**Hand-over after customer visit: small camera quadcopter with guarded propellers**

The customer is a consumer-electronics brand with no factory. It has its products made under contract and sells them to first-time pilots aged 14 and over. They film themselves at home and in the garden, and start and land the craft on an open palm. The brand plans 100,000 a year.

**Size and mass:** at most 175 x 150 x 45 mm and 140 g, ready to fly.

**Flight**
- 6 minutes of hover, drawing 32 W from a 3.7 V pack.
- Full thrust at least 1.5 times the weight at 3.7 V, for draughts.
- It holds its place indoors without satellites.
- The motors last 200 flights.
- Flown sideways into a flat wall, no blade may touch it.

**Camera**
- 1080p video, live to a phone.
- The pilot aims it from straight up to straight down, at 60 degrees a second.
- No part of the craft may show in a widescreen picture 100 degrees wide.

**Radio:** it works with the brand's existing 2.4 GHz remote, out to 100 m in the open.

**Pack**
- Changed by hand without tools, and it must refuse to go in the wrong way round.
- It charges from a USB-C lead.
- It ships by air, so it must pass UN 38.3.

**Surroundings:** dry, 0 to 40 °C, light wind.

**Making and repair:** the contract plant assembles by hand with ordinary screwdrivers. The brand's repair desk must be able to open the craft and close it again.

**Cost:** 38 US dollars ex works with pack, without remote. The buyer said twice that this figure is firm, and that he would give up smooth video before he gave up the price.

Processes and suppliers are open.

---

**1. What a hover costs**

I plan for 120 g, or 1.18 N: 0.29 N a rotor in hover and 0.59 N at twice the weight. Six minutes at 32 W take 3.2 Wh.

**2. Four rings with the hull between them**

Each propeller is about 54 mm across and turns in a 58.2 mm bore. The rings are 68 mm outside, on centres 89 mm apart across and 67 mm along. That gives 157 x 135 mm. The rings' outer edge stands 7 mm beyond the blade tips, so a flat wall meets the ring.

- Rings that fill the size limit would be 75 mm, with 61 mm propellers. They would save about a tenth of the 32 W (54/61 on the motors' share), less what their own weight costs, and leave no slack in length. They lose.
- A grille above and below would keep fingers out, but it stands in the airflow and costs thrust. The brief asks for protection against walls, but its pilots also land the craft on a palm, with their fingers under the blades. The model that follows still has open rings: before release each rotor must get finger-proof grilles, a fixed one below and a removable one above, and mass, thrust and hover power must be tested with them on. Three things have to be worked out for them: bars so close and stiff that a fingertip neither slips through nor presses them onto the blades, a hold for the upper grille on the rings' rounded tops, and the thrust. I expect 1.7 times the weight and need 1.5, so weightless grilles could take 12 % of the thrust. Eight grilles of 1 g each could take only 6 % (1 - 1.5 x 128/(1.7 x 120)). If they take more, the craft needs larger propellers or other motors.

**3. Brushless motors**

200 flights are 20 hours, and small brushed motors usually wear out their brushes sooner. I take 1104 outrunners of 11,000 rpm/V, which give 0.87 mN m per ampere.

- Hover needs 2.3 mN m at 18,600 rpm, against 3 mN m rated.
- Twice the weight needs 26,000 rpm and 4.5 mN m, so 5.2 A. The drives limit at 6 A.
- At 1.5 times the weight a motor needs 22,800 rpm and 4 A. Its back-EMF is then 2.1 V, which leaves 1.6 V of the 3.7 V for resistance.

**4. A cell sized by current**

A 1,000 mAh cell holds 3.7 Wh, enough on paper. But four motors at 6 A draw 24 A, which is 24 C for that cell. An 1,800 mAh cell rated 15 C gives 27 A and holds 6.7 Wh. It weighs 33 g, the heaviest single item.

**5. Three mouldings make the airframe**

Frame, top shell and belly cover are white ABS. Solid rings would weigh 22 g (27 mm² x 198 mm x 4, at 1.05 g/cm³), over half of the 38 g I allow for the airframe. So each ring is a channel with 1 mm walls, closed by the top shell. Three slim struts and one wider arm carry each motor seat, and the arm's underside carries the motor's leads. Eighteen ring screws and two belly screws hold the shell. Glue would be cheaper, but the repair desk could not open it.

**6. Aiming the camera in a 21 mm gap**

The pod sits in the nose, where the first thing beside its view is a ring, about 65 degrees off the line of sight. Between the front rings there are 21 mm, and the pod takes 19.6. A servo on the tilt axis has no room. It lies across the hull behind the pod and drives it through two gears in the right cheek: module 0.5, 32 teeth each, 16 mm centres.

- Equal cranks and a rod would reach their dead points at the ends of 180 degrees.
- A stabilised gimbal would give smoother video, but it needs more motors and a sensor. The price rules it out.

The pod needs about 2.3 mN m: 2 of drag from a foam washer that stops rattle, and 0.25 for 5 g hanging at most 5 mm off the axis. The servo is rated 6. At its 18 mN m peak the teeth carry 18/8 = 2.25 N, or about 10 MPa on the 1.2 mm face (2.25/(1.2 x 0.5 x 0.36)).

**7. A pack that goes in one way**

The pack slides into the belly from the rear. Two ledges in the bay pass only its bevelled lower edges, so it stops if it comes upside down or back first. A tongue of the frame drops square hooks behind it. A finger lifts the tongue's tab behind the tail. Lifting it to its stop takes an estimated 3 to 4 N and stresses the 1.1 mm thick part to 21 MPa (4 x 10.5 x 6/(10 x 1.1²)), about half the yield stress of ABS. That leaves out the hooks' sharp corners on the stretched underside, which need a radius, and fatigue, which needs a life test. Fuse, protection and charger are inside the pack. A partition and a foam pad keep the cell off their board.

**8. Boards, heat and leads**

- The main board holds flight control and the four motor drives, on silicone grommets. The video board hangs under the rear roof.
- The video board turns about 1.3 W into heat (0.4 A at 3.3 V). An aluminium saddle spreads it into air that four scoops in the rear rings drive in and six tail slots let out.
- Motor leads come with their plugs on and pass windows in the seat and web. Supply leads are 18 AWG.
- Three leads to the top shell have service loops, so that it can stand behind the frame while they are plugged.
- The power button also goes straight to the motor controllers, as a stop that needs no flight software.

**9. Seeing the floor and hearing the remote**

An optical-flow camera with a height sensor looks down from the chin and holds position. The control antenna lies in the front left ring, its middle about 95 mm from that of the video antenna across the tail. The video radio also falls silent while the control radio listens, so that video does not drown the remote.

**Making, at 100,000 a year**

- Injection moulding: airframe, pod, pack case, button, baffle and bezel in ABS; propellers and servo gear in PA6; pod gear in acetal; feet in TPE. Top shell and belly cover need one slide each, the frame none.
- Stamping: servo clamp in steel, heat spreader in aluminium.
- Die cutting: window, lens cover, foams, rubber pad, thermal pad.
- Bought: motors, servo, cameras, cell, plugs, antennas, screws. The four boards are FR4.

**Assembly**

1. Screw the motors into the frame and lay their leads in the arms. Press on the propellers with the shafts backed from below, then press in the feet.
2. Fit the chin sensors in the belly cover, set it on its pegs and drive its two front screws.
3. Lower in the battery plug, control antenna and main board; plug in the motors.
4. Build the pod, mesh it with the servo, lower both and clamp the servo. Fit the tail lamps.
5. Fill the top shell, plug in its three leads, close it and drive the 20 screws from below.
6. Weld the pack and slide it in.

For service, the same 20 screws open the hull. Propellers and pack change without opening it.

**Check**

- Size: met, 157 x 135 x 40 mm.
- Mass: 120 g by estimate, without the grilles; to be weighed with them.
- Hover, 6 minutes at 32 W: the energy is there twice over. With open rings the shafts take 17.9 W, so after about 3 W for electronics and drives the motors must reach 62 % efficiency. To be tested.
- Thrust of 1.5 at 3.7 V: to be tested; I expect about 1.7 with open rings, and less behind grilles.
- Wall contact: met. The rings lead the blades by 7.1 mm, and by 2 mm at 60 degrees of lean (7.1 cos 60 - 1.8 sin 60).
- Start and landing on an open palm: missed, and I don't accept it. Fingers can reach the blades from above and below, and the hubs stand 1.5 mm above the rings.
- Tilt: the model turns the full 180 degrees, but that is all the servo's nominal travel. The drum clears the servo by only 0.26 mm. Travel and case size must be measured on a batch, and another servo chosen if either is out. Speed to be tested.
- Clear picture: met for rings and hull. Looking ahead, the nearest ring is 65 degrees off and the picture's corners 54. Looking straight up or down, the hull is only about 55 off, but it lies beyond the picture's upper or lower edge, which is 34 off. Whether the lens bezel also stays out of the corners depends on the camera's lens; to be tested.
- Pack, one way only: met; wrong edges overlap the ledges by 1.2 mm, with 0.25 mm of lift. Release by hand: to be tested, since the tongue bends on its way up, and at its stop the hooks clear the pack's lid by only about 0.1 mm. The 1.6 mm hooks must become shorter.
- USB-C: met, but the port is in the pack's nose, so the pack charges outside the craft, and at 0.6 A it takes over 3 hours.
- 1080p link, pairing with the brand's remote, 100 m range, position hold, 200 flights, light wind, 0 to 40 °C and UN 38.3: to be tested.
- Hand assembly and repair: met for the craft, whose screws all take a small cross-head driver; the propellers also need an anvil, the supply leads and the control antenna's coax a soldering iron. The pack needs an ultrasonic welder and cannot be opened again.
- Cost: not costed, and the grilles add to it. A priced parts list must show the 38 dollars before release. The unstabilised tilt, the hobby servo and the unpainted mouldings serve it.

Weak spots still open:

- On the ground no air cools the video board. The craft switches itself off at 80 °C, after an estimated 4 minutes. The buyer must say if that is enough; if not, the board needs a heavier saddle.
- The clamp holds the servo down to an estimated 15 mN m, less than its 18 mN m peak, so a jammed pod can lift it. Its 5 N must rise above 6 (5 x 18/15), plus what the rubber loses by creep.

design.py (build123d, millimetres) builds the pieces and their assembly, and ends with product, the parts list, where each made piece names the folder of its shop programs. Its other words: bodies: what moves as one, the first standing still; joins: how the copies of a body hold; joints: a tree, each at 0 in the pose drawn; after: joints that move first; holds_by: the pair that keeps a setting, or hand, or load; stops: copies that meet at the end of a range; couples: gears, screws, belts and cables; cables: drawn only; order: each copy with the way it comes from, and how far; show: about six seconds of the product at work; comes_out: pulls right out; limbs: a latch, tab or flap that bends as part of its piece; yearly: how many are made in a year; spec: the ratings, loads, sizes and flows of such a product; drives: what moves each axis; tools: tool points with their payload; balances: it walks, flies, swims or balances. Part 1 of 3:

FILE: design.py
"""Ring-guarded palm camera quadcopter. The nose points to -y; the craft's left side is +x."""
import functools
import math

from build123d import *


BASE = (Align.CENTER, Align.CENTER, Align.MIN)
HUNG = (Align.CENTER, Align.CENTER, Align.MAX)
DRAFT, WALL, RIB = 1, 1.2, 1.1

# Rotors: side in x and y, sense of rotation seen from above, angle of a blade
MOTOR_X, MOTOR_Y = 44.5, 33.5
ROTORS = {"front left": (1, -1, -1, 68), "front right": (-1, -1, 1, 103), "rear right": (-1, 1, -1, 107), "rear left": (1, 1, 1, 39)}
CORNERS = [(sx, sy) for sx, sy, _, _ in ROTORS.values()]
MOTORS = [(sx * MOTOR_X, sy * MOTOR_Y) for sx, sy in CORNERS]

# Ring guards. Angles run from outboard, toward the craft's middle first; -1 is the front pair, 1 the rear
RING_R, BORE_R, WAIST_R = 34, 29.1, 2.5
RING_Z, SPLIT_Z, DECK_Z = 18, 22, 23.5  # underside, seam and top
RING_WALL, WALL_END_R, FLOOR_Z = 1, 0.6, 19.1  # the rings are hollow
CHANNEL_R = (RING_R + BORE_R) / 2
LIP_LEDGE, LIP_W, LIP_EDGE_R = 0.2, 2.9, 1.3
STRUT_ANGLES, ARM_ANGLE = {-1: (10, 137, 265), 1: (12, 107, 263)}, {-1: 163, 1: 154}
STRUT_W, STRUT_H, STRUT_EDGE_R, STRUT_BLEND = 2.7, 3.4, 1.1, 1
STRUT_FOOT_Z, STRUT_HEAD_Z = 6, 19.9  # middle of a strut at the seat and at the ring
ARM_W, ARM_SLOT_R, ARM_SLOT_W = 4.7, (19, 23.5), 1.2
LEAD_WAY_W, LEAD_WAY_UP, LEAD_WAY_TOP = 2.7, 0.7, 20.6  # channel under the arm
PLUG_WAY_W, PLUG_WAY_T, PLUG_WAY_R = 6.6, 2.2, 4.5  # windows in the seat and inside the ring wall, which pass a motor's plug
SEAT_R, SEAT_Z, SEAT_TOP = 7.7, 4, 10.1
MOUNT_Z, MOUNT_T, SKIRT_R = 8, 1.2, 6.6  # floor of the seat and the recess under it
FOOT_R = SKIRT_R + 0.14  # squeezed into the recess
RING_SCREW_ANGLES, PEG_ANGLES = (4, 214, 264, 314), (30, 60, 239, 289, 339)
SCOOP_ANGLES, SCOOP_W, SCOOP_REACH = (119, 134), 6, 1.8  # in each rear ring's bore, under the blade tips
HAND_DOTS, DOT_D, DOT_H, DOT_CIRCLE, DOT_ANGLE = {-1: 2, 1: 3}, 1.2, 0.15, 6.4, 100  # dots by sense of rotation: on a hub, and under its ring

# Hull sections: y, crown z, shoulder x and z, knee x and z, waist x, foot x and z
HULL = [
    (-56, 32.0, 11.6, 30.8, 13.4, 28.0, 13.7, 13.9, 22.3),
    (-47, 35.4, 11.7, 34.0, 13.6, 30.8, 13.9, 14.2, 22.3),
    (-38, 37.7, 11.8, 36.2, 13.9, 32.6, 14.2, 14.9, 22.3),
    (-29, 39.2, 11.9, 37.7, 14.1, 33.2, 14.5, 15.2, 22.3),
    (-20, 39.7, 12.0, 38.2, 14.3, 31.8, 15.5, 17.6, 22.7),
    (-11, 39.9, 12.0, 38.5, 14.3, 31.0, 16.3, 21.0, 23.2),
    (-2, 40.0, 12.0, 38.6, 14.4, 31.0, 16.5, 22.0, 23.3),
    (7, 39.9, 12.0, 38.5, 14.3, 31.0, 16.4, 21.6, 23.3),
    (16, 39.5, 12.0, 38.1, 14.1, 30.8, 15.9, 19.4, 23.0),
    (25, 38.7, 11.9, 37.3, 13.7, 30.4, 15.0, 16.0, 22.4),
    (34, 37.5, 11.8, 36.2, 13.2, 29.8, 14.2, 14.9, 22.3),
    (43, 35.9, 11.6, 34.6, 12.8, 29.0, 13.6, 14.0, 22.3),
    (52, 33.9, 11.3, 32.7, 12.4, 28.0, 13.1, 13.3, 22.3),
]
SHOULDER_R = 1.2
ROOF_Z = 41  # just over the crown
TAIL_Y, TAIL_SAG, TAIL_X, TAIL_R, TAIL_LEAN = 51.5, 2.2, 13.7, 2.5, 6
ROLL_Y, ROLL_Z, ROLL_R = 45.6, 30.3, 5.2  # where the roof rolls over into the tail
# Side view of a cheek (y, z): its rim, and the line where the bevel round it runs out
CHEEK_RIM_X, CHEEK_BEVEL_X = 11.4, 15.4
CHEEK_RIM = [(-28, 41), (-38, 36.5), (-46.8, 31.6), (-50.4, 27), (-51.6, 22), (-50.7, 17), (-47, 12)]
CHEEK_BEVEL = [(-24, 37), (-34, 31), (-41.5, 27.5), (-43.9, 25), (-44.6, 22), (-44, 19), (-41.5, 15)]
CHEEK_SEAM_Y, CHEEK_X, CHEEK_Z = -47.8, 13.6, 12.6
NOSE_X, NOSE_DRAFT, NOSE_CORNER_R = 10.4, 1.5, 1.2  # the opening for the pod
BROW_Y, BROW_Z, SLIT_X = -30.5, 33.2, 9  # the wall over the pod and the slit under it
SLIT_STEP, SLIT_STEP_H, NIB_X, NIB_W, NIB_H = 0.3, 0.7, 5.7, 0.9, 0.6  # the rebate along the slit's top and the two nibs that hang from it
TAIL_VENTS, TAIL_VENT_W, TAIL_VENT_PITCH, TAIL_VENT_Z, TAIL_VENT_H = 6, 1.5, 2.7, 29.2, 5.4
CHIN_Y = -26.5

# Status window, its lamps and the power button
WINDOW_W, WINDOW_L, WINDOW_R, WINDOW_T = 17.2, 21, 2, 0.5
WINDOW_Y, WINDOW_Z = -15.8, 38.1
LAMP_X, LAMP_PITCH, LAMP_HOLE = 3.9, 5.8, 3.8
LAMPS = [(x, WINDOW_Y + k * LAMP_PITCH) for x in (-LAMP_X, LAMP_X) for k in (-1, 0, 1)]
BUTTON_Y, BUTTON_D, BUTTON_TOP = 3.6, 5, 39.9
BUTTON_FLANGE, BUTTON_SEAT_Z, BUTTON_TRAVEL = 6.6, 38.5, 0.25
BUTTON_PLAY = 0.3  # between flange and roof, so that no tolerance holds the switch down
BUTTON_FLANGE_Z = BUTTON_SEAT_Z - BUTTON_PLAY
BUTTON_GATE_Y = BUTTON_FLANGE / 2 - 0.4  # the flange's rear edge stands back, so that the gate's stub clears the pocket
BAFFLE_W, BAFFLE_L, BAFFLE_T, BAFFLE_PLAY = 14.4, 18.2, 2.4, 0.1
BAFFLE_PINS = [(0, WINDOW_Y + k * LAMP_PITCH / 2) for k in (-1, 1)]
SWITCH_W, SWITCH_L, SWITCH_BODY_H, SWITCH_H, PLUNGER_GUIDE = 3, 2.5, 1.2, 1.6, 0.7

# Camera pod, about its own axis
POD_Y, POD_R, POD_X, POD_EDGE_R, POD_CROWN = -38.5, 11.3, 9.8, 2.3, 0.3
POD_SEAM = 2.5  # ahead of the axis
BARREL_D, BARREL_REACH, BARREL_EDGE_R, BARREL_BLEND_R = 14, 13.6, 0.8, 2.2
RIM_D, RIM_STEP = 12, 0.4  # the step round the bezel
BEZEL_D, BEZEL_T, COVER_D, COVER_T, COVER_SUNK, PUPIL_D = 11, 1.7, 7.4, 0.5, 0.8, 5.2
WELL_D, WELL_H, WELL_FLOOR = 9.4, 0.55, 1  # behind the bezel, for the stub of its gate and spare glue
POD_HUB_X, POD_HUB_D, PLAY = 10.1, 6.6, 0.2
TRUNNION_D, TRUNNION_X, TRUNNION_FLATS, TRUNNION_SLOT = 4.4, 12, 3.3, 1.6
JOURNAL_D, JOURNAL_X, JOURNAL_PLAY = 3, 12.8, 0.1
FRICTION_W, FRICTION_T, FRICTION_X = 3, 1.2, 9.65  # foam washer round the left trunnion
POD_SCREWS, POD_SCREW_SEAT = [(6.3, -4.6), (-6.3, 4.6)], 0.9  # x and z; ahead of the axis
CAMERA_BOARD, CAMERA_HOLDER, CAMERA_LENS_D, LENS_GAP = 9.4, 8, 7, 0.3
TILT = 90

# Tilt drive
MODULE, TEETH, GEAR_W, BACKLASH = 0.5, 32, 1.4, 0.12
SERVO_GEAR_W = 1.2  # narrower than the pod's gear, so that it clears the cheek wherever the servo is clamped
GEAR_R, GEAR_WALL_X = MODULE * (TEETH + 2) / 2, POD_HUB_X + GEAR_W + PLAY
SERVO_RISE = 13.5  # lifts the servo over the battery's leads
SERVO_Y = POD_Y + MODULE * TEETH * math.cos(math.radians(SERVO_RISE))
SERVO_Z = SPLIT_Z + MODULE * TEETH * math.sin(math.radians(SERVO_RISE))
SERVO_L, SERVO_W, SERVO_END_X, SERVO_FACE_X = 16, 8, 8, -6.5
SERVO_COLLAR_D, SERVO_COLLAR_X, SERVO_SHAFT_D, SERVO_FLAT = 6, -8.6, 3, 1.1
SERVO_HUB_H = POD_HUB_X + SERVO_GEAR_W + SERVO_COLLAR_X - PLAY
SERVO_BACK_Y, SERVO_FLOOR_Z, SERVO_TOP_Z = SERVO_Y - SERVO_W / 2 + SERVO_L, SERVO_Z - SERVO_W / 2, SERVO_Z + SERVO_W / 2
CRADLE_X, CLAMP_X, CLAMP_Y, CLAMP_W, CLAMP_T, CLAMP_REACH = 5.5, 10.6, -12.3, 3.8, 0.5, 8
PAD_W, PAD_L, PAD_T, PAD_R, PAD_SQUEEZE, PAD_Y = 8, 3, 1.5, 0.6, 0.35, -18.5
CLAMP_Z = SERVO_TOP_Z + PAD_T - PAD_SQUEEZE

# Motor, from its mounting face
BELL_D, BELL_Z, BELL_TOP, BELL_WALL, CAP_T = 14, 2.4, 9, 0.5, 0.8
VENTS, VENT_D, VENT_CIRCLE = 6, 1.7, 10.4
MOTOR_BASE_D, MOTOR_BASE_T = 13.4, 2
MOTOR_HOLE_CIRCLE, MOTOR_HOLES, MOTOR_HOLE_TURN, MOTOR_SCREW_D = 6.6, 3, 60, 1.4  # three M1.4 holes, the pattern of micro motors
STATOR_D, STATOR_Z, STATOR_H, SLOTS, POLES, AIR_GAP = 11, 2.9, 4, 9, 12, 0.2
TUBE_D, TUBE_H, SHAFT_D, SHAFT_END, SHAFT_TOP = 4.8, 7, 1.5, -0.9, 15
BEARING_D, BEARING_W, INNER_RING_D = 4, 1.2, 2.3  # 681X
LEAD_EXIT_R = 4.9
MOTOR_HOLE_ANGLES = [MOTOR_HOLE_TURN + 360 * k / MOTOR_HOLES for k in range(MOTOR_HOLES)]

# Propeller, from the top of the bell. Blade sections: radius, leading edge (across, z), trailing edge (across, z), thickness
HUB_D, HUB_Z, HUB_H, NECK_D, HUB_HOLE_D = 10.2, 1.6, 8, 8.4, 1.9
HUB_BOSS_D, HUB_GRIP, HUB_WAIST_Z = 4, 6.2, 4.8  # the hub is drafted both ways from its waist
GATE_R, GATE_POCKET_D, GATE_POCKET_H = (NECK_D - RIB) / 2, 2, 0.5  # the gate's stub stays clear of the bell; one pocket a blade, for balance
PROP_PRESS, PROP_PRESS_Z, PROP_GUIDE = 0.04, 3.1, 0.06  # as moulded, and pressed on once the nylon has swelled in air: the bore grips the top 2.75 of the shaft and is eased below
BLADE = [
    (3.6, 2.0, 6.9, -2.3, 2.9, 1.3),
    (7.5, 5.0, 7.2, -3.7, 2.4, 1.2),
    (11.4, 6.9, 7.4, -4.6, 2.1, 1.1),
    (15.3, 6.7, 7.4, -4.7, 2.5, 1.1),
    (19.2, 5.8, 7.1, -4.2, 3.3, 1.0),
    (23.1, 4.7, 6.9, -3.6, 4.1, 1.0),
    (27.0, 3.6, 6.7, -3.0, 4.9, 1.0),
]
BLADES, BLADE_REACH, BLADE_LAND, BLADE_CAMBER, BLADE_TIP_R = 3, 26.8, 0.5, 0.04, 1.5  # the edges keep a land so that they fill

# Belly and battery
BELLY_Z, BELLY_X, BELLY_END_Y, BELLY_T, BELLY_R, BELLY_NOSE_R = 1.5, 15.15, 29, 1.1, 2, 5
BELLY_SCREWS = [(sx * 18.3, sy * 11) for sx, sy in CORNERS]  # the front pair ends in the frame, the rear pair in the top shell
BELLY_PEGS, BELLY_PEG_D, BELLY_PEG_H = [(17, 0), (-17, 0)], 1.8, 1.6
BAY_Z, RAIL_X, PACK_STOP_X, MOUTH_L, MOUTH_LAND, MOUTH_SILL, MOUTH_LEAN = 2.9, 9, 10.7, 1.5, 0.65, 1, 12
PACK_Y, PACK_L, PACK_X, PACK_H, PACK_T, PACK_R = -18.3, 61.5, 13.75, 14.85, 1, 2.2
PACK_RIM_Z = BAY_Z + PACK_H - PACK_T
PACK_NOSE_L, PACK_NOSE_RISE, GRIPS, GRIP_PITCH, GRIP_H = 4.3, 1.7, 3, 2.6, 0.5
KEY_X, KEY_PLAY, KEY_Y, KEY_L = 11.6, 0.3, BELLY_END_Y - 4.5, 10  # the pack's lower edges are bevelled from its nose on, and pass two ledges in the bay
LATCH_W, LATCH_SLOT, LATCH_ROOT_Y, LATCH_SWELL, LATCH_BEND = 10, 1, 24, 0.9, 6.1
HOOK_Y, HOOK_H, HOOK_LAND, TAB_Y, TAB_RISE = PACK_Y + PACK_L + 0.3, 1.6, 1, 56, 1.4
CELL_W, CELL_L, CELL_T, CELL_Y = 24.5, 51, 11.7, -9.4
PACK_BOARD_Y, PACK_BOARD_W, PACK_BOARD_H, PACK_BOARD_T, PACK_BOARD_Z, PACK_BOARD_CORNER = -12.2, 24.4, 12.4, 1, 10.3, 1.2
PARTITION_Y, PARTITION_T, PARTITION_Z = -11, 0.9, 12.6  # between board and cell
CELL_PAD_W, CELL_PAD_H, CELL_PAD_T, CELL_PAD_Z = 21, 7.6, 1, 8.6
POWER_Z, POWER_W, POWER_H, BLADE_PITCH, BLADE_W, BLADE_T = 11.7, 9.2, 4.6, 4.4, 2.6, 0.6
BULKHEAD_Y, POWER_BACK_Y, POWER_FACE_Y, POWER_TAIL_Y, BLADE_L = -19.2, -23.5, -17.8, -22.2, 3.6
POWER_GROOVE, POWER_FLOAT, MATE_GAP = 0.8, 0.15, 0.4  # the plug floats to meet its socket, and the pack stops before their faces touch
USB_Z, USB_W, USB_H, USB_DEEP = 7.4, 8.94, 3.26, 5  # USB-C receptacle
CELL_TAB_X, CELL_TAB_Z, CHARGE_LAMP_X, CHARGE_LAMP_HOLE = 9.2, 13.1, 2.8, 1.5
THERMISTOR_SIZE, THERMISTOR_Y, THERMISTOR_PADS = (3.6, 6, 0.5), 15, [(-3.8, 15.2), (-2.2, 15.2)]  # pads: x and z
FLOW_Y, FLOW_W, FLOW_L, FLOW_H, FLOW_Z, FLOW_LENS_X, FLOW_LENS_D = -22.3, 9, 5, 3.4, 3.3, -2.1, 3.6
RANGER_X, RANGER_SIZE = 2.9, (2.4, 4.4, 1)
INFRARED_X, INFRARED_Z, HOOD_D, HOOD_L, TAIL_LAMP_X, TAIL_LAMP_Y = 8.4, 5.4, 3.6, 5.2, 8.6, 48.9
LED_D, LED_L, LED_FLANGE_D, LED_FLANGE_T, LED_LEG, LED_PITCH = 3, 2.8, 3.8, 1, 1.5, 2
HATCH_W, HATCH_Y, HATCH_L = 9.8, -19.5, 11.4  # passes the battery plug and the sensors' leads

# Boards
MAIN_Y, MAIN_L, MAIN_W, MAIN_TAIL_W, MAIN_T, MAIN_Z = 16.5, 50, 24, 22.6, 1, 22.5
MAIN_SCREWS = [(sx * x, y) for x, y in ((9, -5.5), (8.4, 38.5)) for sx in (1, -1)]
GROMMET_D, GROMMET_BORE, GROMMET_FLANGE, GROMMET_GAP, MAIN_HOLE = 4.2, 2, 1.2, 1.1, 3
MAIN_POST_D, STEP_HEAD_D, STEP_HEAD_H, STEP_THREAD = 4, 4, 0.7, 3  # a screw's shoulder seats on the post and sets the grommet's squeeze
SHOULDER_L = MAIN_T + 2 * GROMMET_GAP
SUPPLY_PADS, SUPPLY_LEAD_D = [(s * BLADE_PITCH / 2, -5.6) for s in (1, -1)], 2.3
MOTOR_SOCKET_X, MOTOR_SOCKET_Y, MOTOR_PITCH = 8.5, {-1: 3, 1: 18}, 1.7
MOTOR_SOCKET, MOTOR_PLUG, PLUG_GRIP = (5.4, 7.6, 1.8), (5, 5.6, 1.4), 0.03  # the crimps lie flat, and the leads leave outboard
SIGNAL_PITCH, SIGNAL_T, SIGNAL_H, SIGNAL_PLUG_H, SOCKET_FLOOR = 0.8, 2, 3.3, 4, 0.8
MAIN_SOCKETS = {"servo": (3, 6.4, 27), "chin": (8, 0, 24.3), "status": (8, -5.6, 27), "tail lamps": (4, 3.4, 39.6), "video": (5, -3, 39.6)}  # poles, x, y
BAROMETER, BAROMETER_SIZE = (-8.4, 32.6), (2.5, 2, 0.95)
FOAM_W, FOAM_T, FOAM_R = 4, 2, 0.6
MAIN_ANTENNA, VIDEO_ANTENNA = (10, 33.2), (-8.6, 34.8)  # their feeds
ANTENNA_L, ANTENNA_ANGLE, ANTENNA_SECTION = 31, 68, (1.2, 0.9)  # the control radio's lies in the front left ring, from that angle outboard
WIRE_D, WIRE_Y, WIRE_Z, WIRE_RIB_X = 0.6, 46.5, 30.3, 8.4  # the video radio's lies across the tail
THIN_T, BOARD_HOLE, BOARD_R = 0.8, 1.6, 1.5
STATUS_Y, STATUS_L, STATUS_W = -8.5, 34, 17.4
STATUS_Z = WINDOW_Z - WALL - BAFFLE_PLAY - BAFFLE_T - THIN_T
STATUS_SCREWS, STATUS_SOCKET_Y = [(6.3, BUTTON_Y), (-6.3, BUTTON_Y)], -4
VIDEO_Y, VIDEO_L, VIDEO_W, VIDEO_Z = 23.5, 26, 20, 32.4
VIDEO_SCREWS, VIDEO_CHIP = [(-6.6, 16), (6.6, 28)], (0, 22.5)
VIDEO_SOCKETS = {"camera": (8, 0, 14.2, 0), "link": (5, -2.6, 32.6, 180)}  # poles, x, y of the back, turn
THERMAL_PAD_W, THERMAL_PAD_L, THERMAL_PAD_T, THERMAL_PAD_R = 9, 16, 0.5, 1
SPREADER_Y, SPREADER_L, SPREADER_W, SPREADER_H, SPREADER_T, SPREADER_HOLE = 21, 23.4, 21.6, 7, 0.5, 3.3
SPREADER_Z = VIDEO_Z + THIN_T + THERMAL_PAD_T

# Thread-forming screws
SCREW_D, PILOT_D, CLEAR_D, BOSS_D, HEAD_D, SUNK_D = 1.4, 1.1, 1.6, 3, 2.7, 2.5
RING_BOSS_W, RING_BOSS_L, PEG_H = RING_R - BORE_R - 2 * RING_WALL - 0.2, 3.2, 1.5
PILOT_DEEP = 4.5  # under the head of a 4 mm screw
STRUT_RISE = (STRUT_HEAD_Z - STRUT_FOOT_Z) / (BORE_R - SEAT_R)


def slope(degrees):
    return math.tan(math.radians(degrees))


def at_z(z):
    return Plane.XY.offset(z)


def at_y(y):
    """A plane with x across and z up, facing the nose."""
    return Plane.XZ.offset(-y)


def drafted(sketch, z0, z1, angle=DRAFT):
    """The sketch at height z0, extruded to z1 and narrowing by the angle on its way."""
    way = (0, 0, math.copysign(1, z1 - z0))
    with BuildPart() as prism:
        extrude(at_z(z0) * sketch, amount=abs(z1 - z0), dir=way)
        draft([f for f in prism.faces() if abs(f.normal_at().Z) < 0.01], Plane((0, 0, z0), z_dir=way), angle)
    return prism.part


def block(x0, x1, y0, y1, tip_z, root_z, r=0.0, angle=0.5):
    """A rib or pad of that size at its tip, drafted out toward its root."""
    with BuildSketch() as tip:
        with Locations(((x0 + x1) / 2, (y0 + y1) / 2)):
            Rectangle(abs(x1 - x0), abs(y1 - y0))
        if r:
            fillet(tip.vertices(), r)
    return drafted(tip.sketch, tip_z, root_z, -angle)


def turned(points):
    """The outline (radius, z) revolved about z."""
    with BuildPart() as body:
        with BuildSketch(Plane.XZ):
            Polygon(*points, align=None)
        revolve(axis=Axis.Z)
    return body.part


def post(d, tip_z, root_z, angle=0.7):
    """A boss or core pin of that diameter at its tip."""
    return turned([(0, tip_z), (d / 2, tip_z), (d / 2 + abs(root_z - tip_z) * slope(angle), root_z), (0, root_z)])


def pilot(mouth_z, end_z):
    """Hole for a thread-forming screw, with its lead-in."""
    way = math.copysign(0.25, end_z - mouth_z)
    return turned([(0, mouth_z), (PILOT_D / 2 + 0.15, mouth_z), (PILOT_D / 2, mouth_z + way), (PILOT_D / 2 - 0.03, end_z), (0, end_z)])


def rounded_outline(corners):
    """A flat through these corners: x, y and radius."""
    with BuildSketch() as flat:
        Polygon(*[(x, y) for x, y, _ in corners], align=None)
        for x, y, r in corners:
            fillet(flat.vertices().sort_by_distance((x, y, 0))[0], r)
    return flat.sketch


def slab_x(points, half):
    """The outline (y, z), extruded that far to both sides."""
    with BuildPart() as slab:
        with BuildSketch(Plane.YZ):
            Polygon(*points, align=None)
        extrude(amount=half, both=True)
    return slab.part


def rod_x(d, x0, x1, y, z):
    return Solid.make_cylinder(d / 2, abs(x1 - x0), Plane((min(x0, x1), y, z), z_dir=(1, 0, 0)))


def rod_y(d, y0, y1, x, z):
    return Solid.make_cylinder(d / 2, abs(y1 - y0), Plane((x, min(y0, y1), z), x_dir=(1, 0, 0), z_dir=(0, 1, 0)))


def on_ring(sx, sy, angle, radius=0.0, z=0.0):
    """A place on the ring of that corner, with its x pointing outward."""
    x, y = sx * math.cos(math.radians(angle)), -sy * math.sin(math.radians(angle))
    return Location((sx * MOTOR_X + radius * x, sy * MOTOR_Y + radius * y, z), math.degrees(math.atan2(y, x)))


ARMS = [on_ring(sx, sy, ARM_ANGLE[sy]) for sx, sy in CORNERS]
SCOOPS = [on_ring(sx, 1, a) for sx in (1, -1) for a in SCOOP_ANGLES]
RING_SCREWS = [*[on_ring(sx, sy, a, CHANNEL_R) for sx, sy in CORNERS for a in RING_SCREW_ANGLES], Pos(MOTOR_X, 0), Pos(-MOTOR_X, 0)]


def strut_z(radius):
    return STRUT_FOOT_Z + (radius - SEAT_R) * STRUT_RISE


# ---------------------------------------------------------------- outlines of the airframe

def mirrored_wire(roof, side):
    """A closed section from the middle control point of its roof and the curves down one side."""
    flip = lambda p: Vector(-p.X, p.Y, p.Z)
    eave, sole = side[0][0], side[-1][-1]
    curves = [(flip(eave), roof, eave), *side, (sole, flip(sole)), *([flip(p) for p in c[::-1]] for c in side[::-1])]
    return Wire([Edge.make_bezier(*c) for c in curves])


def hull_section(y, crown, shoulder_x, shoulder_z, knee_x, knee_z, waist_x, foot_x, foot_z):
    """Crowned roof, round shoulder, sloping band and a side that flares into the deck."""
    shoulder, knee = Vector(shoulder_x, y, shoulder_z), Vector(knee_x, y, knee_z)
    eave = shoulder + (Vector(0, y, 2 * crown - shoulder_z) - shoulder).normalized() * SHOULDER_R
    band = shoulder + (knee - shoulder).normalized() * SHOULDER_R
    waist, foot, sole = Vector(waist_x, y, DECK_Z + 0.3), Vector(foot_x, y, foot_z), Vector(foot_x, y, SPLIT_Z - 1)
    return mirrored_wire(Vector(0, y, 2 * crown - eave.Z), [(eave, shoulder, band), (band, knee), (knee, (knee + waist * 2) / 3, waist, foot), (foot, sole)])


def room_section(y, crown, shoulder_x, shoulder_z, knee_x, knee_z, waist_x, *_, wall):
    eave, knee = Vector(shoulder_x - 0.85 * wall, y, shoulder_z - 0.9 * wall), Vector(knee_x - wall, y, knee_z - 0.2 * wall)
    return mirrored_wire(Vector(0, y, 2 * (crown - wall) - eave.Z), [(eave, knee), (knee, Vector(waist_x + 0.2 - wall, y, SPLIT_Z - 1))])


def tail_plan(half, front_y, inset=0.0, sag=TAIL_SAG):
    with BuildSketch() as plan:
        with BuildLine():
            back = ThreePointArc((half, TAIL_Y - sag - inset), (0, TAIL_Y - inset), (-half, TAIL_Y - sag - inset))
            Polyline(back @ 1, (-half, front_y), (half, front_y), back @ 0)
        make_face()
        fillet(plan.vertices().group_by(Axis.Y)[-1], TAIL_R)
    return plan.sketch


def tail_roll(inset=0.0):
    """What the rounded top of the tail takes off."""
    pivot_y = TAIL_Y - (TAIL_X ** 2 + TAIL_SAG ** 2) / (2 * TAIL_SAG)
    with BuildPart() as roll:
        with BuildSketch(Plane.YZ):
            with Locations((ROLL_Y, ROLL_Z)):
                Rectangle(2 * ROLL_R, 2 * ROLL_R, align=(Align.MIN, Align.MIN))
                Circle(ROLL_R - inset, mode=Mode.SUBTRACT)
        revolve(axis=Axis((0, pivot_y, 0), (0, 0, 1)))
        split(bisect_by=at_y(ROLL_Y - 10), keep=Keep.BOTTOM)
    return roll.part


def ring_plan():
    """Outline of the four rings and the webs between them."""
    with BuildSketch() as plan:
        Rectangle(2 * MOTOR_X, 2 * MOTOR_Y + 10)
        with Locations(*MOTORS):
            Circle(RING_R)
        fillet([v for v in plan.vertices() if abs(v.Y) < 1], WAIST_R)
    return plan.sketch


def cheek_outline(x, points):
    plane = Plane.YZ.offset(x)
    rim = Edge.make_spline([plane.from_local_coords(p) for p in points], parameters=list(range(len(points))))
    corners = [points[-1], (0, points[-1][1]), (0, 50), (points[0][0] + 8, 50), points[0]]
    return Wire([rim, *Wire.make_polygon([plane.from_local_coords(p) for p in corners], close=False).edges()])


def nose_opening(back_y):
    """The room between the cheeks, drafted both ways from the seam."""
    side = [(NOSE_X + abs(z - SPLIT_Z) * slope(NOSE_DRAFT), z) for z in (10, SPLIT_Z, 42)]
    with BuildPart() as opening:
        with BuildSketch(at_y(back_y + 1)):
            Polygon(*side, *[(-x, z) for x, z in side[::-1]], align=None)
        extrude(amount=32)
        with BuildSketch(Plane.YZ):
            Polygon(*[(back_y + (x - NOSE_X) / 2, z) for x, z in side], (-60, 42), (-60, 10), align=None)
        extrude(amount=12, both=True, mode=Mode.INTERSECT)
    return opening.part


@functools.cache
def top_skin():
    """Hull, cheeks, webs and ring lips as one solid."""
    bevels = [(-CHEEK_BEVEL_X, CHEEK_BEVEL), (-CHEEK_RIM_X, CHEEK_RIM), (CHEEK_RIM_X, CHEEK_RIM), (CHEEK_BEVEL_X, CHEEK_BEVEL)]
    with BuildPart() as hull:
        add(Solid.make_loft([hull_section(*row) for row in HULL]))
        split(bisect_by=at_z(SPLIT_Z), keep=Keep.TOP)
        with BuildSketch(Plane.YZ):  # the tips of the cheeks reach below the seam
            Polygon((-56, SPLIT_Z), (-56, 10), (CHEEK_SEAM_Y - 12 * slope(DRAFT), 10), (CHEEK_SEAM_Y, SPLIT_Z), align=None)
        extrude(amount=CHEEK_BEVEL_X - 0.5, both=True)
        with BuildPart(mode=Mode.SUBTRACT):  # rim and bevel of the cheeks
            with Locations((0, -45, 25)):
                Box(2 * CHEEK_BEVEL_X - 0.1, 42, 40)
            add(Solid.make_loft([cheek_outline(x, line) for x, line in bevels], ruled=True), mode=Mode.SUBTRACT)
        with BuildPart(mode=Mode.SUBTRACT):  # the leaning tail
            with Locations((0, TAIL_Y + 3, 30)):
                Box(40, 18, 24)
            add(drafted(tail_plan(TAIL_X + 0.4, 30, -0.1), SPLIT_Z - 1, 43, TAIL_LEAN), mode=Mode.SUBTRACT)
        add(tail_roll(), mode=Mode.SUBTRACT)
    with BuildPart() as bore:  # a ring's rounded inlet
        with BuildSketch(Plane.XZ):
            with BuildLine():
                edge = BORE_R + LIP_LEDGE
                inlet = Bezier((edge, SPLIT_Z + 0.3), (edge + 0.3, DECK_Z - 0.2), (edge + LIP_W, DECK_Z + 0.02))
                Polyline(inlet @ 1, (edge + LIP_W, DECK_Z + 1), (0, DECK_Z + 1), (0, SPLIT_Z - 1), (edge - 0.05, SPLIT_Z - 1), inlet @ 0)
            make_face()
        revolve(axis=Axis.Z)
    with BuildPart() as skin:
        extrude(at_z(SPLIT_Z) * ring_plan(), amount=DECK_Z - SPLIT_Z)
        fillet(skin.faces().sort_by(Axis.Z)[-1].edges(), LIP_EDGE_R)
        with Locations(*MOTORS):
            add(bore.part, mode=Mode.SUBTRACT)
        add(hull.part)
        add(nose_opening(BROW_Y), mode=Mode.SUBTRACT)
        fillet(skin.edges().filter_by(GeomType.LINE).filter_by(lambda e: abs(e.center().Y - BROW_Y) < 0.3 and e.center().Z > DECK_Z), NOSE_CORNER_R)
    return skin.part


def hull_room(wall):
    """The room under the roof, that far inside the skin."""
    with BuildPart() as room:
        add(Solid.make_loft([room_section(*row, wall=wall) for row in HULL]))
        add(drafted(tail_plan(TAIL_X + 6, BROW_Y + wall - 2, wall - 0.1, 2 * TAIL_SAG), SPLIT_Z - 1.5, 43, TAIL_LEAN), mode=Mode.INTERSECT)
        add(tail_roll(wall), mode=Mode.SUBTRACT)
    return room.part


def doorway():
    """The way from the nose into the hull, with the slit at its top."""
    side = [(NOSE_X + 0.15, SPLIT_Z - 1), (NOSE_X - 0.1, BROW_Z - 2.6), (SLIT_X, BROW_Z)]
    with BuildPart() as way:
        with BuildSketch(at_y(BROW_Y + WALL + 1)):
            Polygon(*side, *[(-x, z) for x, z in side[::-1]], align=None)
        extrude(amount=WALL + 2)
        with Locations((0, BROW_Y + SLIT_STEP, BROW_Z - 1)):
            Box(2 * SLIT_X, 1 + SLIT_STEP, 1 + SLIT_STEP_H, align=(Align.CENTER, Align.MAX, Align.MIN))
    return way.part


def tail_vents():
    """The slots by which the air from the scoops leaves, past the video board."""
    with BuildPart() as vents:
        with BuildSketch(at_y(TAIL_Y + 2)):
            with Locations((0, TAIL_VENT_Z)), GridLocations(TAIL_VENT_PITCH, 0, TAIL_VENTS, 1):
                SlotOverall(TAIL_VENT_H, TAIL_VENT_W, rotation=90)
        extrude(amount=6)
    return vents.solids()


def gear_pocket():
    """Room for the tilt gears in the right cheek."""
    with BuildPart() as pocket:
        with BuildSketch(Plane.YZ.offset(-GEAR_WALL_X)):
            with BuildLine():
                r = GEAR_R + 0.4
                arch = CenterArc((POD_Y, SPLIT_Z), r, 180, -72)
                Polyline(arch @ 1, (BROW_Y + WALL + 1, SERVO_Z + r - 1), (BROW_Y + WALL + 1, SPLIT_Z - 1), (POD_Y - r, SPLIT_Z - 1), arch @ 0)
            make_face()
        extrude(amount=GEAR_WALL_X - NOSE_X + 1, dir=(1, 0, 0))
        draft(pocket.faces().sort_by(Axis.X)[0], at_z(SPLIT_Z), 0.5)
    return pocket.part


def cheek_core():
    """Cores out the left cheek and gives the camera's lead its way."""
    return block(NOSE_X + WALL + 0.2, JOURNAL_X + 0.1, POD_Y + TRUNNION_D / 2 + WALL, BROW_Y + WALL + 1, SPLIT_Z + 7, SPLIT_Z - 1, 0.4)


def bearings():
    """Seats of the pod's trunnions and holes of the tail lamps, which the seam halves. The right seat's end takes the friction washer's push."""
    return [rod_x(TRUNNION_D + JOURNAL_PLAY, NOSE_X - 0.6, JOURNAL_X + PLAY, POD_Y, SPLIT_Z), rod_x(JOURNAL_D + JOURNAL_PLAY, -NOSE_X, -JOURNAL_X - 0.02, POD_Y, SPLIT_Z),
            *[rod_y(LED_D + 0.1, TAIL_LAMP_Y - 0.2, TAIL_Y + 0.5, s * TAIL_LAMP_X, SPLIT_Z) for s in (1, -1)]]


def window_recess():
    with BuildSketch() as floor:
        with Locations((0, WINDOW_Y)):
            RectangleRounded(WINDOW_W + 0.2, WINDOW_L + 0.2, WINDOW_R + 0.1)
    return drafted(floor.sketch, WINDOW_Z, ROOF_Z, -3)


def button_hole():
    return Pos(0, BUTTON_Y) * post(BUTTON_D + 0.3, ROOF_Z, BUTTON_SEAT_Z - 0.1)


def button_pad():
    half = BUTTON_FLANGE / 2 + 0.15
    with BuildPart() as pad:
        add(block(-half - RIB, half + RIB, BUTTON_Y - half - RIB, BUTTON_Y + half + RIB, BUTTON_SEAT_Z - 1.3, ROOF_Z, 1))
        add(block(-half, half, BUTTON_Y - half, BUTTON_Y + half, BUTTON_SEAT_Z, BUTTON_SEAT_Z - 2, 0.5), mode=Mode.SUBTRACT)
    return pad.part


# ---------------------------------------------------------------- airframe

def make_top_shell():
    board_z = STATUS_Z + THIN_T
    with BuildPart() as room:
        add(hull_room(WALL))
        add(block(-20, 20, BROW_Y - 5, BROW_Y + WALL, SPLIT_Z - 2, 42, angle=1), mode=Mode.SUBTRACT)
        add(block(-WINDOW_W / 2 - RIB, WINDOW_W / 2 + RIB, WINDOW_Y - WINDOW_L / 2 - RIB, WINDOW_Y + WINDOW_L / 2 + RIB, WINDOW_Z - WALL, ROOF_Z, 2), mode=Mode.SUBTRACT)
        add(button_pad(), mode=Mode.SUBTRACT)
        add(block(WIRE_RIB_X, WIRE_RIB_X + RIB, WIRE_Y - 1, TAIL_Y, WIRE_Z + WIRE_D / 2, ROOF_Z), mode=Mode.SUBTRACT)  # carries the video antenna's end
        with Locations(*STATUS_SCREWS, BAFFLE_PINS[0]):
            add(post(BOSS_D, board_z, ROOF_Z), mode=Mode.SUBTRACT)
        with Locations(BAFFLE_PINS[1]):
            add(post(BOSS_D / 2, board_z, ROOF_Z), mode=Mode.SUBTRACT)
        with Locations(*VIDEO_SCREWS):
            add(post(BOSS_D, VIDEO_Z + THIN_T, ROOF_Z), mode=Mode.SUBTRACT)
    with BuildPart() as shell:
        add(top_skin())
        add([room.part, doorway(), gear_pocket(), cheek_core(), *bearings()], mode=Mode.SUBTRACT)
        add([window_recess(), button_hole(), *tail_vents()], mode=Mode.SUBTRACT)
        for x in (-NIB_X, NIB_X):
            add(block(x - NIB_W / 2, x + NIB_W / 2, BROW_Y + SLIT_STEP + 0.05, BROW_Y + WALL, BROW_Z - NIB_H, BROW_Z + 0.1))
        with Locations(*LAMPS):
            add(post(LAMP_HOLE, WINDOW_Z + 0.1, WINDOW_Z - WALL - 0.1), mode=Mode.SUBTRACT)
        with Locations(*RING_SCREWS):
            add(block(-RING_BOSS_W / 2, RING_BOSS_W / 2, -RING_BOSS_L / 2, RING_BOSS_L / 2, FLOOR_Z, SPLIT_Z + 0.2, 1.2))
            add(pilot(FLOOR_Z, SPLIT_Z + 0.5), mode=Mode.SUBTRACT)
        with Locations(*[on_ring(sx, sy, a, CHANNEL_R) for sx, sy in CORNERS for a in PEG_ANGLES]):
            add(block(-RING_BOSS_W / 2, RING_BOSS_W / 2, -RIB / 2, RIB / 2, SPLIT_Z - PEG_H, SPLIT_Z + 0.2))
        with Locations(*[(x, y) for x, y in BELLY_SCREWS if y > 0]):
            add(post(BOSS_D, FLOOR_Z, SPLIT_Z + 0.2))
            add(pilot(FLOOR_Z, SPLIT_Z + 0.5), mode=Mode.SUBTRACT)
        with Locations(*STATUS_SCREWS):
            add(pilot(board_z, STATUS_Z + PILOT_DEEP), mode=Mode.SUBTRACT)
        with Locations(BAFFLE_PINS[0]):
            add(pilot(board_z, WINDOW_Z + 0.1), mode=Mode.SUBTRACT)
        with Locations(*VIDEO_SCREWS):
            add(pilot(VIDEO_Z + THIN_T, VIDEO_Z + PILOT_DEEP), mode=Mode.SUBTRACT)
    return shell.part


def strut_section(radius, width, height):
    """Upright, and widest at half its height."""
    side = [(width / 2 - height / 2 * slope(3), -height / 2), (width / 2, 0), (width / 2 - height / 2 * slope(3), height / 2)]
    with BuildSketch(Plane((radius, 0, strut_z(radius)), x_dir=(0, 1, 0), z_dir=(1, 0, 0))) as section:
        Polygon(*side, *[(-x, z) for x, z in side[::-1]], align=None)
        fillet(section.vertices().group_by(Axis.Y)[-1], STRUT_EDGE_R)
        if width < ARM_W:
            fillet(section.vertices().group_by(Axis.Y)[0], STRUT_EDGE_R / 2)
    return section.sketch


def strut(width):
    """A strut that rises from the seat to the ring along +x. The slim ones blend into the ring."""
    stations = [(SEAT_R - 0.8, 0), (BORE_R + 0.4, 0)]
    if width < ARM_W:
        stations[1:] = [(BORE_R - 2 * STRUT_BLEND * (1 - math.sin(a)), STRUT_BLEND * (1 - math.cos(a))) for a in map(math.radians, (0, 25, 45, 65))] + [(BORE_R + 0.4, 0.9 * STRUT_BLEND)]
    with BuildPart() as bar:
        loft([strut_section(r, width + 2 * flare, STRUT_H) for r, flare in stations], ruled=True)
        split(bisect_by=at_z(SEAT_Z + 0.3), keep=Keep.TOP)
    return bar.part


def lead_way():
    """The channel under an arm, from the motor into the hull."""
    turn_r, end_r = SEAT_R + (LEAD_WAY_TOP - LEAD_WAY_UP - STRUT_FOOT_Z) / STRUT_RISE, BORE_R + RING_WALL + 0.8
    roof = [(LEAD_EXIT_R - 0.7, MOUNT_Z - MOUNT_T), (SEAT_R + (MOUNT_Z - MOUNT_T - LEAD_WAY_UP - STRUT_FOOT_Z) / STRUT_RISE, MOUNT_Z - MOUNT_T), (turn_r, LEAD_WAY_TOP), (end_r - 0.2, LEAD_WAY_TOP)]
    with BuildPart() as way:
        with BuildSketch(Plane.XZ):
            Polygon(*roof, (end_r, RING_Z - 1), (SEAT_R, SEAT_Z - 1), (LEAD_EXIT_R - 0.7, SEAT_Z - 1), align=None)
        extrude(amount=LEAD_WAY_W / 2, both=True)
    return way.part


def arm_slot():
    """The slot in an arm's back, through which the mould forms the tab that keeps the leads in."""
    r0, r1 = ARM_SLOT_R
    with BuildPart() as slot:
        with BuildSketch(Plane.XZ.offset(LEAD_WAY_W / 2 - ARM_SLOT_W)):
            Polygon((r0 + 0.1, strut_z(r0 + 0.1) - 0.7), (r1 - 0.1, strut_z(r1 - 0.1) - 0.7), (r1, strut_z(r1) + 2.5), (r0, strut_z(r0) + 2.5), align=None)
        extrude(amount=ARM_SLOT_W, dir=(0, -1, 0))
    return slot.part


def plug_way(x, y, z0, z1):
    """A window through a floor for the motor's plug."""
    return block(x - PLUG_WAY_T / 2, x + PLUG_WAY_T / 2, y - PLUG_WAY_W / 2, y + PLUG_WAY_W / 2, z1 + 0.01, z0 - 0.01, 0.4)


def motor_seat():
    lean = lambda z: SEAT_R - abs(z - STRUT_FOOT_Z) * slope(1.5)
    cup = MOTOR_BASE_D / 2 + 0.05
    with BuildPart() as seat:
        add(turned([(SKIRT_R, SEAT_Z), (lean(SEAT_Z) - 0.2, SEAT_Z), (lean(SEAT_Z), SEAT_Z + 0.2), (SEAT_R, STRUT_FOOT_Z), (lean(SEAT_TOP), SEAT_TOP - 0.2), (lean(SEAT_TOP) - 0.2, SEAT_TOP),
                    (cup + 0.05, SEAT_TOP), (cup, MOUNT_Z), (1.8, MOUNT_Z), (1.8, MOUNT_Z - MOUNT_T), (SKIRT_R - 0.03, MOUNT_Z - MOUNT_T)]))
        with Locations((0, 0, MOUNT_Z)), PolarLocations(MOTOR_HOLE_CIRCLE / 2, MOTOR_HOLES, MOTOR_HOLE_TURN):
            Cylinder(0.75, 2 * MOUNT_T + 0.2, mode=Mode.SUBTRACT)
        with Locations((LEAD_EXIT_R + 0.45, 0, MOUNT_Z)):
            Box(2.3, LEAD_WAY_W, 2 * MOUNT_T + 0.2, mode=Mode.SUBTRACT)
        add(plug_way(PLUG_WAY_R, 0, MOUNT_Z - MOUNT_T, MOUNT_Z), mode=Mode.SUBTRACT)
    return seat.part


def scoop_window():
    """Lets the downwash into the web through the ring's inner wall."""
    return block(BORE_R - SCOOP_REACH - 0.5, BORE_R + RING_WALL + 0.3, -SCOOP_W / 2, SCOOP_W / 2, FLOOR_Z, SPLIT_Z + 0.5, angle=3)


def scoop_sill():
    """The ledge before the window, which catches the downwash."""
    return block(BORE_R - SCOOP_REACH, BORE_R + 0.5, -SCOOP_W / 2 + 0.1, SCOOP_W / 2 - 0.1, RING_Z, FLOOR_Z, 0.8, 1)


def frame_plan():
    with BuildSketch() as plan:
        add([ring_plan(), tail_plan(TAIL_X, 0)])
    return plan.sketch


def frame_pocket():
    """Ring channels, webs and hull as one hollow."""
    with BuildSketch() as plan:
        add(ring_plan())
        offset(amount=-RING_WALL)
        add(tail_plan(TAIL_X - RING_WALL, 0, RING_WALL))
        fillet([v for v in plan.vertices() if abs(v.X) < TAIL_X and MOTOR_Y < v.Y < ROLL_Y], WALL_END_R)  # where the ring's wall runs into the tail's
        with Locations(*MOTORS):
            Circle(BORE_R + RING_WALL, mode=Mode.SUBTRACT)
        Polygon((-GEAR_WALL_X - RIB, -60), (NOSE_X + RIB + 0.1, -60), (NOSE_X + RIB + 0.1, CHIN_Y + BELLY_T), (-GEAR_WALL_X - RIB, CHIN_Y + BELLY_T), align=None, mode=Mode.SUBTRACT)
    return drafted(plan.sketch, SPLIT_Z, FLOOR_Z, 0.5)


def gear_slot():
    return block(-GEAR_WALL_X, -POD_HUB_X + 0.4, CHEEK_SEAM_Y - 1, SERVO_Y + 6.4, SPLIT_Z, 10)


def servo_recess():
    return block(-POD_HUB_X + 0.3, SERVO_END_X + 0.1, CHIN_Y - 1, CHIN_Y + 2, SERVO_FLOOR_Z, SPLIT_Z + 1)


def latch_slot():
    """Frees the latch's tongue from the floor under the tail."""
    with BuildPart() as slot:
        with BuildSketch(at_z(RING_Z - 0.01)) as plan:
            with Locations(*[(s * (LATCH_W + LATCH_SLOT) / 2, LATCH_ROOT_Y) for s in (1, -1)]):
                RectangleRounded(LATCH_SLOT, TAB_Y - LATCH_ROOT_Y, 0.4 * LATCH_SLOT, align=(Align.CENTER, Align.MIN))
        extrude(amount=FLOOR_Z + LATCH_SWELL - RING_Z + 0.1)
    return slot.part


def latch_notch():
    """The gap in the tail's rim through which the tongue runs out."""
    return block(-LATCH_W / 2 - LATCH_SLOT, LATCH_W / 2 + LATCH_SLOT, TAIL_Y - 3, TAB_Y + 1, FLOOR_Z, SPLIT_Z + 0.5, angle=3)


def latch_tab():
    """The tongue's upturned end behind the tail: a finger lifts it there, clear of the pack, and it leads the pack's nose in."""
    under = [(TAIL_Y - 2, RING_Z), (TAIL_Y + 0.5, RING_Z), (TAB_Y, RING_Z + TAB_RISE)]
    with BuildPart() as tab:
        add(slab_x([*under, *[(y, z + FLOOR_Z - RING_Z) for y, z in under[::-1]]], LATCH_W / 2))
        fillet(tab.edges().filter_by(Axis.Z).group_by(Axis.Y)[-1], 2)
    return tab.part


def latch_keel():
    """One of three ribs under the tongue: a square hook behind the pack, and the ramp by which the pack lifts it."""
    return slab_x([(HOOK_Y, RING_Z + 0.1), (HOOK_Y, RING_Z - HOOK_H), (HOOK_Y + HOOK_LAND, RING_Z - HOOK_H), (TAIL_Y, RING_Z + 0.1)], RIB / 2)

def make_frame():
    lean = lambda z: BORE_R + abs(z - STRUT_HEAD_Z) * slope(1.5)
    collar_y = SERVO_Y + SERVO_COLLAR_D / 2 + RIB
    with BuildPart() as hub:  # seat and arm
        add([motor_seat(), strut(ARM_W)])
    with BuildPart() as tab:
        r0, r1 = ARM_SLOT_R[0] + 0.2, ARM_SLOT_R[1] - 0.2
        with BuildSketch(Plane.XZ.offset(LEAD_WAY_W / 2 + 0.2)):
            Polygon((r0, strut_z(r0) - STRUT_H / 2), (r1, strut_z(r1) - STRUT_H / 2), (r1, strut_z(r1) - 0.7), (r0, strut_z(r0) - 0.7), align=None)
        extrude(amount=ARM_SLOT_W + 0.1, dir=(0, 1, 0))
    with BuildPart() as frame:
        add(drafted(frame_plan(), SPLIT_Z, RING_Z, 1.5))
        add(block(-CHEEK_X + 0.15, CHEEK_X - 0.15, CHEEK_SEAM_Y + 0.3, CHIN_Y - 0.3, CHEEK_Z, SPLIT_Z, angle=1))
        with Locations(*MOTORS):
            add(turned([(0, RING_Z - 1), *[(lean(z), z) for z in (RING_Z - 1, STRUT_HEAD_Z, SPLIT_Z + 1)], (0, SPLIT_Z + 1)]), mode=Mode.SUBTRACT)
        add([frame_pocket(), nose_opening(CHIN_Y), gear_slot(), *bearings()], mode=Mode.SUBTRACT)
        with Locations(*ARMS):
            add(hub.part)
        with Locations(*[on_ring(sx, sy, a) for sx, sy in CORNERS for a in STRUT_ANGLES[sy]]):
            add(strut(STRUT_W))
        with Locations(*ARMS):
            add([lead_way(), arm_slot()], mode=Mode.SUBTRACT)
            add(tab.part)
        for (sx, sy, sense, _), arm in zip(ROTORS.values(), ARMS):  # the plug's way up into the web, and the dots of the propeller that belongs here
            add(arm * plug_way(BORE_R + RING_WALL + PLUG_WAY_T / 2 + 0.1, sx * sy * (PLUG_WAY_W / 2 - LEAD_WAY_W / 2 - 0.5), RING_Z, FLOOR_Z), mode=Mode.SUBTRACT)
            with Locations(on_ring(sx, sy, DOT_ANGLE, CHANNEL_R)), GridLocations(0, 2 * DOT_D, 1, HAND_DOTS[sense]):
                add(post(DOT_D, RING_Z - 2 * DOT_H, RING_Z + 0.1, 10))
        with Locations(*SCOOPS):
            add(scoop_window(), mode=Mode.SUBTRACT)
            add(scoop_sill())
        # Cradle of the servo
        add(servo_recess(), mode=Mode.SUBTRACT)
        for x in (-CRADLE_X, CRADLE_X):
            add(block(x - RIB / 2, x + RIB / 2, CHIN_Y + 0.5, SERVO_BACK_Y + 0.5, SERVO_FLOOR_Z, FLOOR_Z - 0.1))
            add(block(x - RIB / 2, x + RIB / 2, SERVO_BACK_Y + 0.1, SERVO_BACK_Y + 1.9, SERVO_Z, FLOOR_Z - 0.1))
        add(block(SERVO_END_X + 0.15, SERVO_END_X + 0.15 + RIB, CHIN_Y + 0.5, collar_y + 3, SERVO_Z - 1, FLOOR_Z - 0.1))
        add(block(SERVO_FACE_X - 0.15 - WALL, SERVO_FACE_X - 0.15, CHIN_Y, collar_y + 2, SERVO_Z - 1, FLOOR_Z - 0.1))
        add(rod_x(SERVO_COLLAR_D + 0.1, SERVO_FACE_X, SERVO_COLLAR_X, SERVO_Y, SERVO_Z), mode=Mode.SUBTRACT)
        with Locations((CLAMP_X, CLAMP_Y), (-CLAMP_X, CLAMP_Y)):
            add(post(BOSS_D, CLAMP_Z, FLOOR_Z - 0.1))
            add(pilot(CLAMP_Z, CLAMP_Z - PILOT_DEEP), mode=Mode.SUBTRACT)
        # Posts of the main board, backing of the tail lamps, hatch and screw holes
        with Locations(*MAIN_SCREWS):
            add(post(MAIN_POST_D, MAIN_Z - GROMMET_GAP, FLOOR_Z - 0.1))
            add(pilot(MAIN_Z - GROMMET_GAP, RING_Z - 0.1), mode=Mode.SUBTRACT)
        for x in (-TAIL_LAMP_X, TAIL_LAMP_X):
            add(block(x - 1.6, x + 1.6, TAIL_LAMP_Y - LED_FLANGE_T - 0.1 - RIB, TAIL_LAMP_Y - LED_FLANGE_T - 0.1, SPLIT_Z - 0.5, FLOOR_Z - 0.1))
        with Locations((0, HATCH_Y, RING_Z - 0.01)):
            Box(HATCH_W, HATCH_L, FLOOR_Z - RING_Z + 0.02, align=BASE, mode=Mode.SUBTRACT)
        with Locations(*[(x, y) for x, y in BELLY_SCREWS if y < 0]):
            add(post(BOSS_D, SPLIT_Z - 0.1, FLOOR_Z - 0.1))
            add(pilot(RING_Z, SPLIT_Z), mode=Mode.SUBTRACT)
        with Locations(*[(x, y, RING_Z) for x, y in BELLY_SCREWS if y > 0]):
            Cylinder(CLEAR_D / 2, 2.4, mode=Mode.SUBTRACT)
        with Locations(*[(x, y, RING_Z) for x, y in BELLY_PEGS]):
            Cylinder(BELLY_PEG_D / 2 + 0.1, 2.4, mode=Mode.SUBTRACT)
        with Locations(*[Pos(0, 0, RING_Z) * place for place in RING_SCREWS]):
            add(turned([(0, 0), (SUNK_D / 2 + 0.05, 0), (CLEAR_D / 2, (SUNK_D + 0.1 - CLEAR_D) / 2), (CLEAR_D / 2, 1.2), (0, 1.2)]), mode=Mode.SUBTRACT)
        # Battery latch
        with BuildSketch(Plane.YZ):  # the tongue is thickest at its root
            Polygon((LATCH_ROOT_Y - 5, FLOOR_Z), (HOOK_Y, FLOOR_Z), (LATCH_ROOT_Y, FLOOR_Z + LATCH_SWELL), align=None)
        extrude(amount=(LATCH_W + LATCH_SLOT) / 2, both=True)
        add([latch_slot(), latch_notch()], mode=Mode.SUBTRACT)
        add(latch_tab())
        with GridLocations((LATCH_W - RIB) / 2 - 0.2, 0, 3, 1):
            add(latch_keel())
    return frame.part


def make_foot():
    """A rubber cap that closes the seat from below."""
    top, grip = MOUNT_Z - MOUNT_T, FOOT_R
    with BuildPart() as foot:
        add(turned([(0, 0), (1.5, 0), (1.9, 0.3), (grip, SEAT_Z - 0.3), (grip, top - 0.3), (grip - 0.3, top), (grip - WALL, top), (grip - WALL - 0.1, SEAT_Z + 0.3), (1.3, WALL + 0.1), (0, WALL + 0.1)]))
        add(block(3, 8, -LEAD_WAY_W / 2 - 0.1, LEAD_WAY_W / 2 + 0.1, SEAT_Z + 0.6, top + 1, angle=2), mode=Mode.SUBTRACT)  # notch for the leads
    return foot.part


def belly_tub(inset):
    """The belly's outside, or the bay that far inside it, running on past its open end."""
    with BuildSketch() as plan:
        with Locations((0, CHIN_Y + inset)):
            RectangleRounded(2 * (BELLY_X - inset), 100, BELLY_NOSE_R - inset, align=(Align.CENTER, Align.MIN))
    with BuildPart() as tub:
        add(drafted(plan.sketch, RING_Z, BELLY_Z + inset))
        fillet(tub.faces().sort_by(Axis.Z)[0].edges(), BELLY_R - inset)
    return tub.part


def belly_end():
    """What lies behind the bay's slanted mouth."""
    return block(-BELLY_X - 2, BELLY_X + 2, BELLY_END_Y, 90, BELLY_Z, RING_Z + 1, angle=MOUTH_LEAN)


def gear_notch():
    return block(-GEAR_WALL_X - 0.2, -POD_HUB_X + 0.4, CHIN_Y - 1, SERVO_Y, SERVO_Z - GEAR_R - 0.3, RING_Z + 1)


def sensor_holes():
    """For the flow camera's lens and the height sensor, flared so that they don't clip the view."""
    w, l, _ = RANGER_SIZE
    return [Pos(FLOW_LENS_X, FLOW_Y) * post(FLOW_LENS_D + 0.1, FLOW_Z + 0.1, BELLY_Z - 0.1, 8),
            block(RANGER_X - w / 2 - 0.1, RANGER_X + w / 2 + 0.1, FLOW_Y - l / 2 - 0.1, FLOW_Y + l / 2 + 0.1, FLOW_Z + 0.1, BELLY_Z - 0.1, angle=5)]


def infrared_holes():
    return [rod_y(HOOD_D + 0.1, CHIN_Y - 1, CHIN_Y + 2.2, s * INFRARED_X, INFRARED_Z) for s in (1, -1)]


def key_bevels(x, y0, y1):
    """What lies outside a 45 degree bevel along each lower edge of the pack, which meets its underside at that x."""
    with BuildPart() as bevels:
        with BuildSketch(at_y(y1)):
            Polygon((x - 2, BAY_Z - 2), (x + 5, BAY_Z - 2), (x + 5, BAY_Z + 5), align=None)
            mirror(about=Plane.YZ)
        extrude(amount=y1 - y0)
    return bevels.part


def bay_mouth():
    """Flares the rails and the walls toward the bay's open end."""
    wall_x, end_x = BELLY_X - BELLY_T, BELLY_X - MOUTH_LAND
    section = lambda run, x, z: Wire.make_polygon([(s * (x - (RING_Z - h) * slope(DRAFT) - bevel), BELLY_END_Y - run - (h - BELLY_Z) * slope(MOUTH_LEAN), h)
                                                  for s, h, bevel in ((1, z, BELLY_R), (1, z + BELLY_R, 0), (1, RING_Z + 1, 0), (-1, RING_Z + 1, 0), (-1, z + BELLY_R, 0), (-1, z, BELLY_R))])
    return Solid.make_loft([section(2 * MOUTH_L, 2 * wall_x - end_x, BAY_Z + 0.1), section(-0.1, end_x, BELLY_Z + MOUTH_SILL)], ruled=True)


def make_belly_cover():
    """Battery bay and chin."""
    floor, top, seat = BELLY_Z + BELLY_T, POWER_Z + POWER_H / 2, POWER_Z - POWER_H / 2
    front, jamb_x, notch_x = CHIN_Y + 0.7, POWER_W / 2 + POWER_FLOAT, POWER_W / 2 - POWER_GROOVE + POWER_FLOAT
    with BuildPart() as bay:
        add(belly_tub(BELLY_T))
        for s in (1, -1):  # the pack's stops, which take the push of the hand
            add(block(s * PACK_STOP_X, s * (PACK_STOP_X + RIB), CHIN_Y, PACK_Y - 0.05, top, BELLY_Z), mode=Mode.SUBTRACT)
        add(key_bevels(KEY_X + KEY_PLAY, KEY_Y - KEY_L, KEY_Y), mode=Mode.SUBTRACT)  # ledges that stop a pack which comes upside down or back first
    with BuildPart() as belly:
        add(belly_tub(0))
        add(belly_end(), mode=Mode.SUBTRACT)
        for x, y in BELLY_SCREWS + BELLY_PEGS:
            add(block(math.copysign(BELLY_X - 2.5, x), x + math.copysign(2, x), y - 2, y + 2, RING_Z - BELLY_T, RING_Z, 1.9, 2))
        add(bay.part, mode=Mode.SUBTRACT)
        with Locations(*[(x, y, RING_Z) for x, y in BELLY_SCREWS]):
            Cylinder(CLEAR_D / 2, 4, mode=Mode.SUBTRACT)
        with Locations(*[(x, y, RING_Z) for x, y in BELLY_PEGS]):
            add(turned([(0, 0), (BELLY_PEG_D / 2 + 0.02, 0), (BELLY_PEG_D / 2, BELLY_PEG_H - 0.4), (BELLY_PEG_D / 2 - 0.3, BELLY_PEG_H), (0, BELLY_PEG_H)]))
        for x in (-RAIL_X, RAIL_X):
            add(block(x - RIB / 2, x + RIB / 2, PACK_Y + 1, BELLY_END_Y - 1, BAY_Z, floor - 0.1, angle=10))
        add(bay_mouth(), mode=Mode.SUBTRACT)
        add(block(-jamb_x - RIB, jamb_x + RIB, BULKHEAD_Y - RIB / 2, BULKHEAD_Y + RIB / 2, top, floor - 0.1))  # bulkhead for the battery plug
        add(block(-notch_x, notch_x, BULKHEAD_Y - 1, BULKHEAD_Y + 1, seat, top + 1), mode=Mode.SUBTRACT)
        for s in (1, -1):  # jambs that stiffen it, and run on as the walls of the flow camera's pocket
            add(block(s * jamb_x, s * (jamb_x + RIB), front, BULKHEAD_Y + RIB / 2, top, floor - 0.1))
        add(block(-jamb_x - 0.3, jamb_x + 0.3, front - 0.1, BULKHEAD_Y, FLOW_Z, floor - 0.1))
        add([*sensor_holes(), *infrared_holes(), gear_notch()], mode=Mode.SUBTRACT)
    return belly.part


# ---------------------------------------------------------------- status window and power button

def make_status_window():
    with BuildPart() as window:
        with BuildSketch():
            RectangleRounded(WINDOW_W, WINDOW_L, WINDOW_R)
        extrude(amount=WINDOW_T)
    return window.part
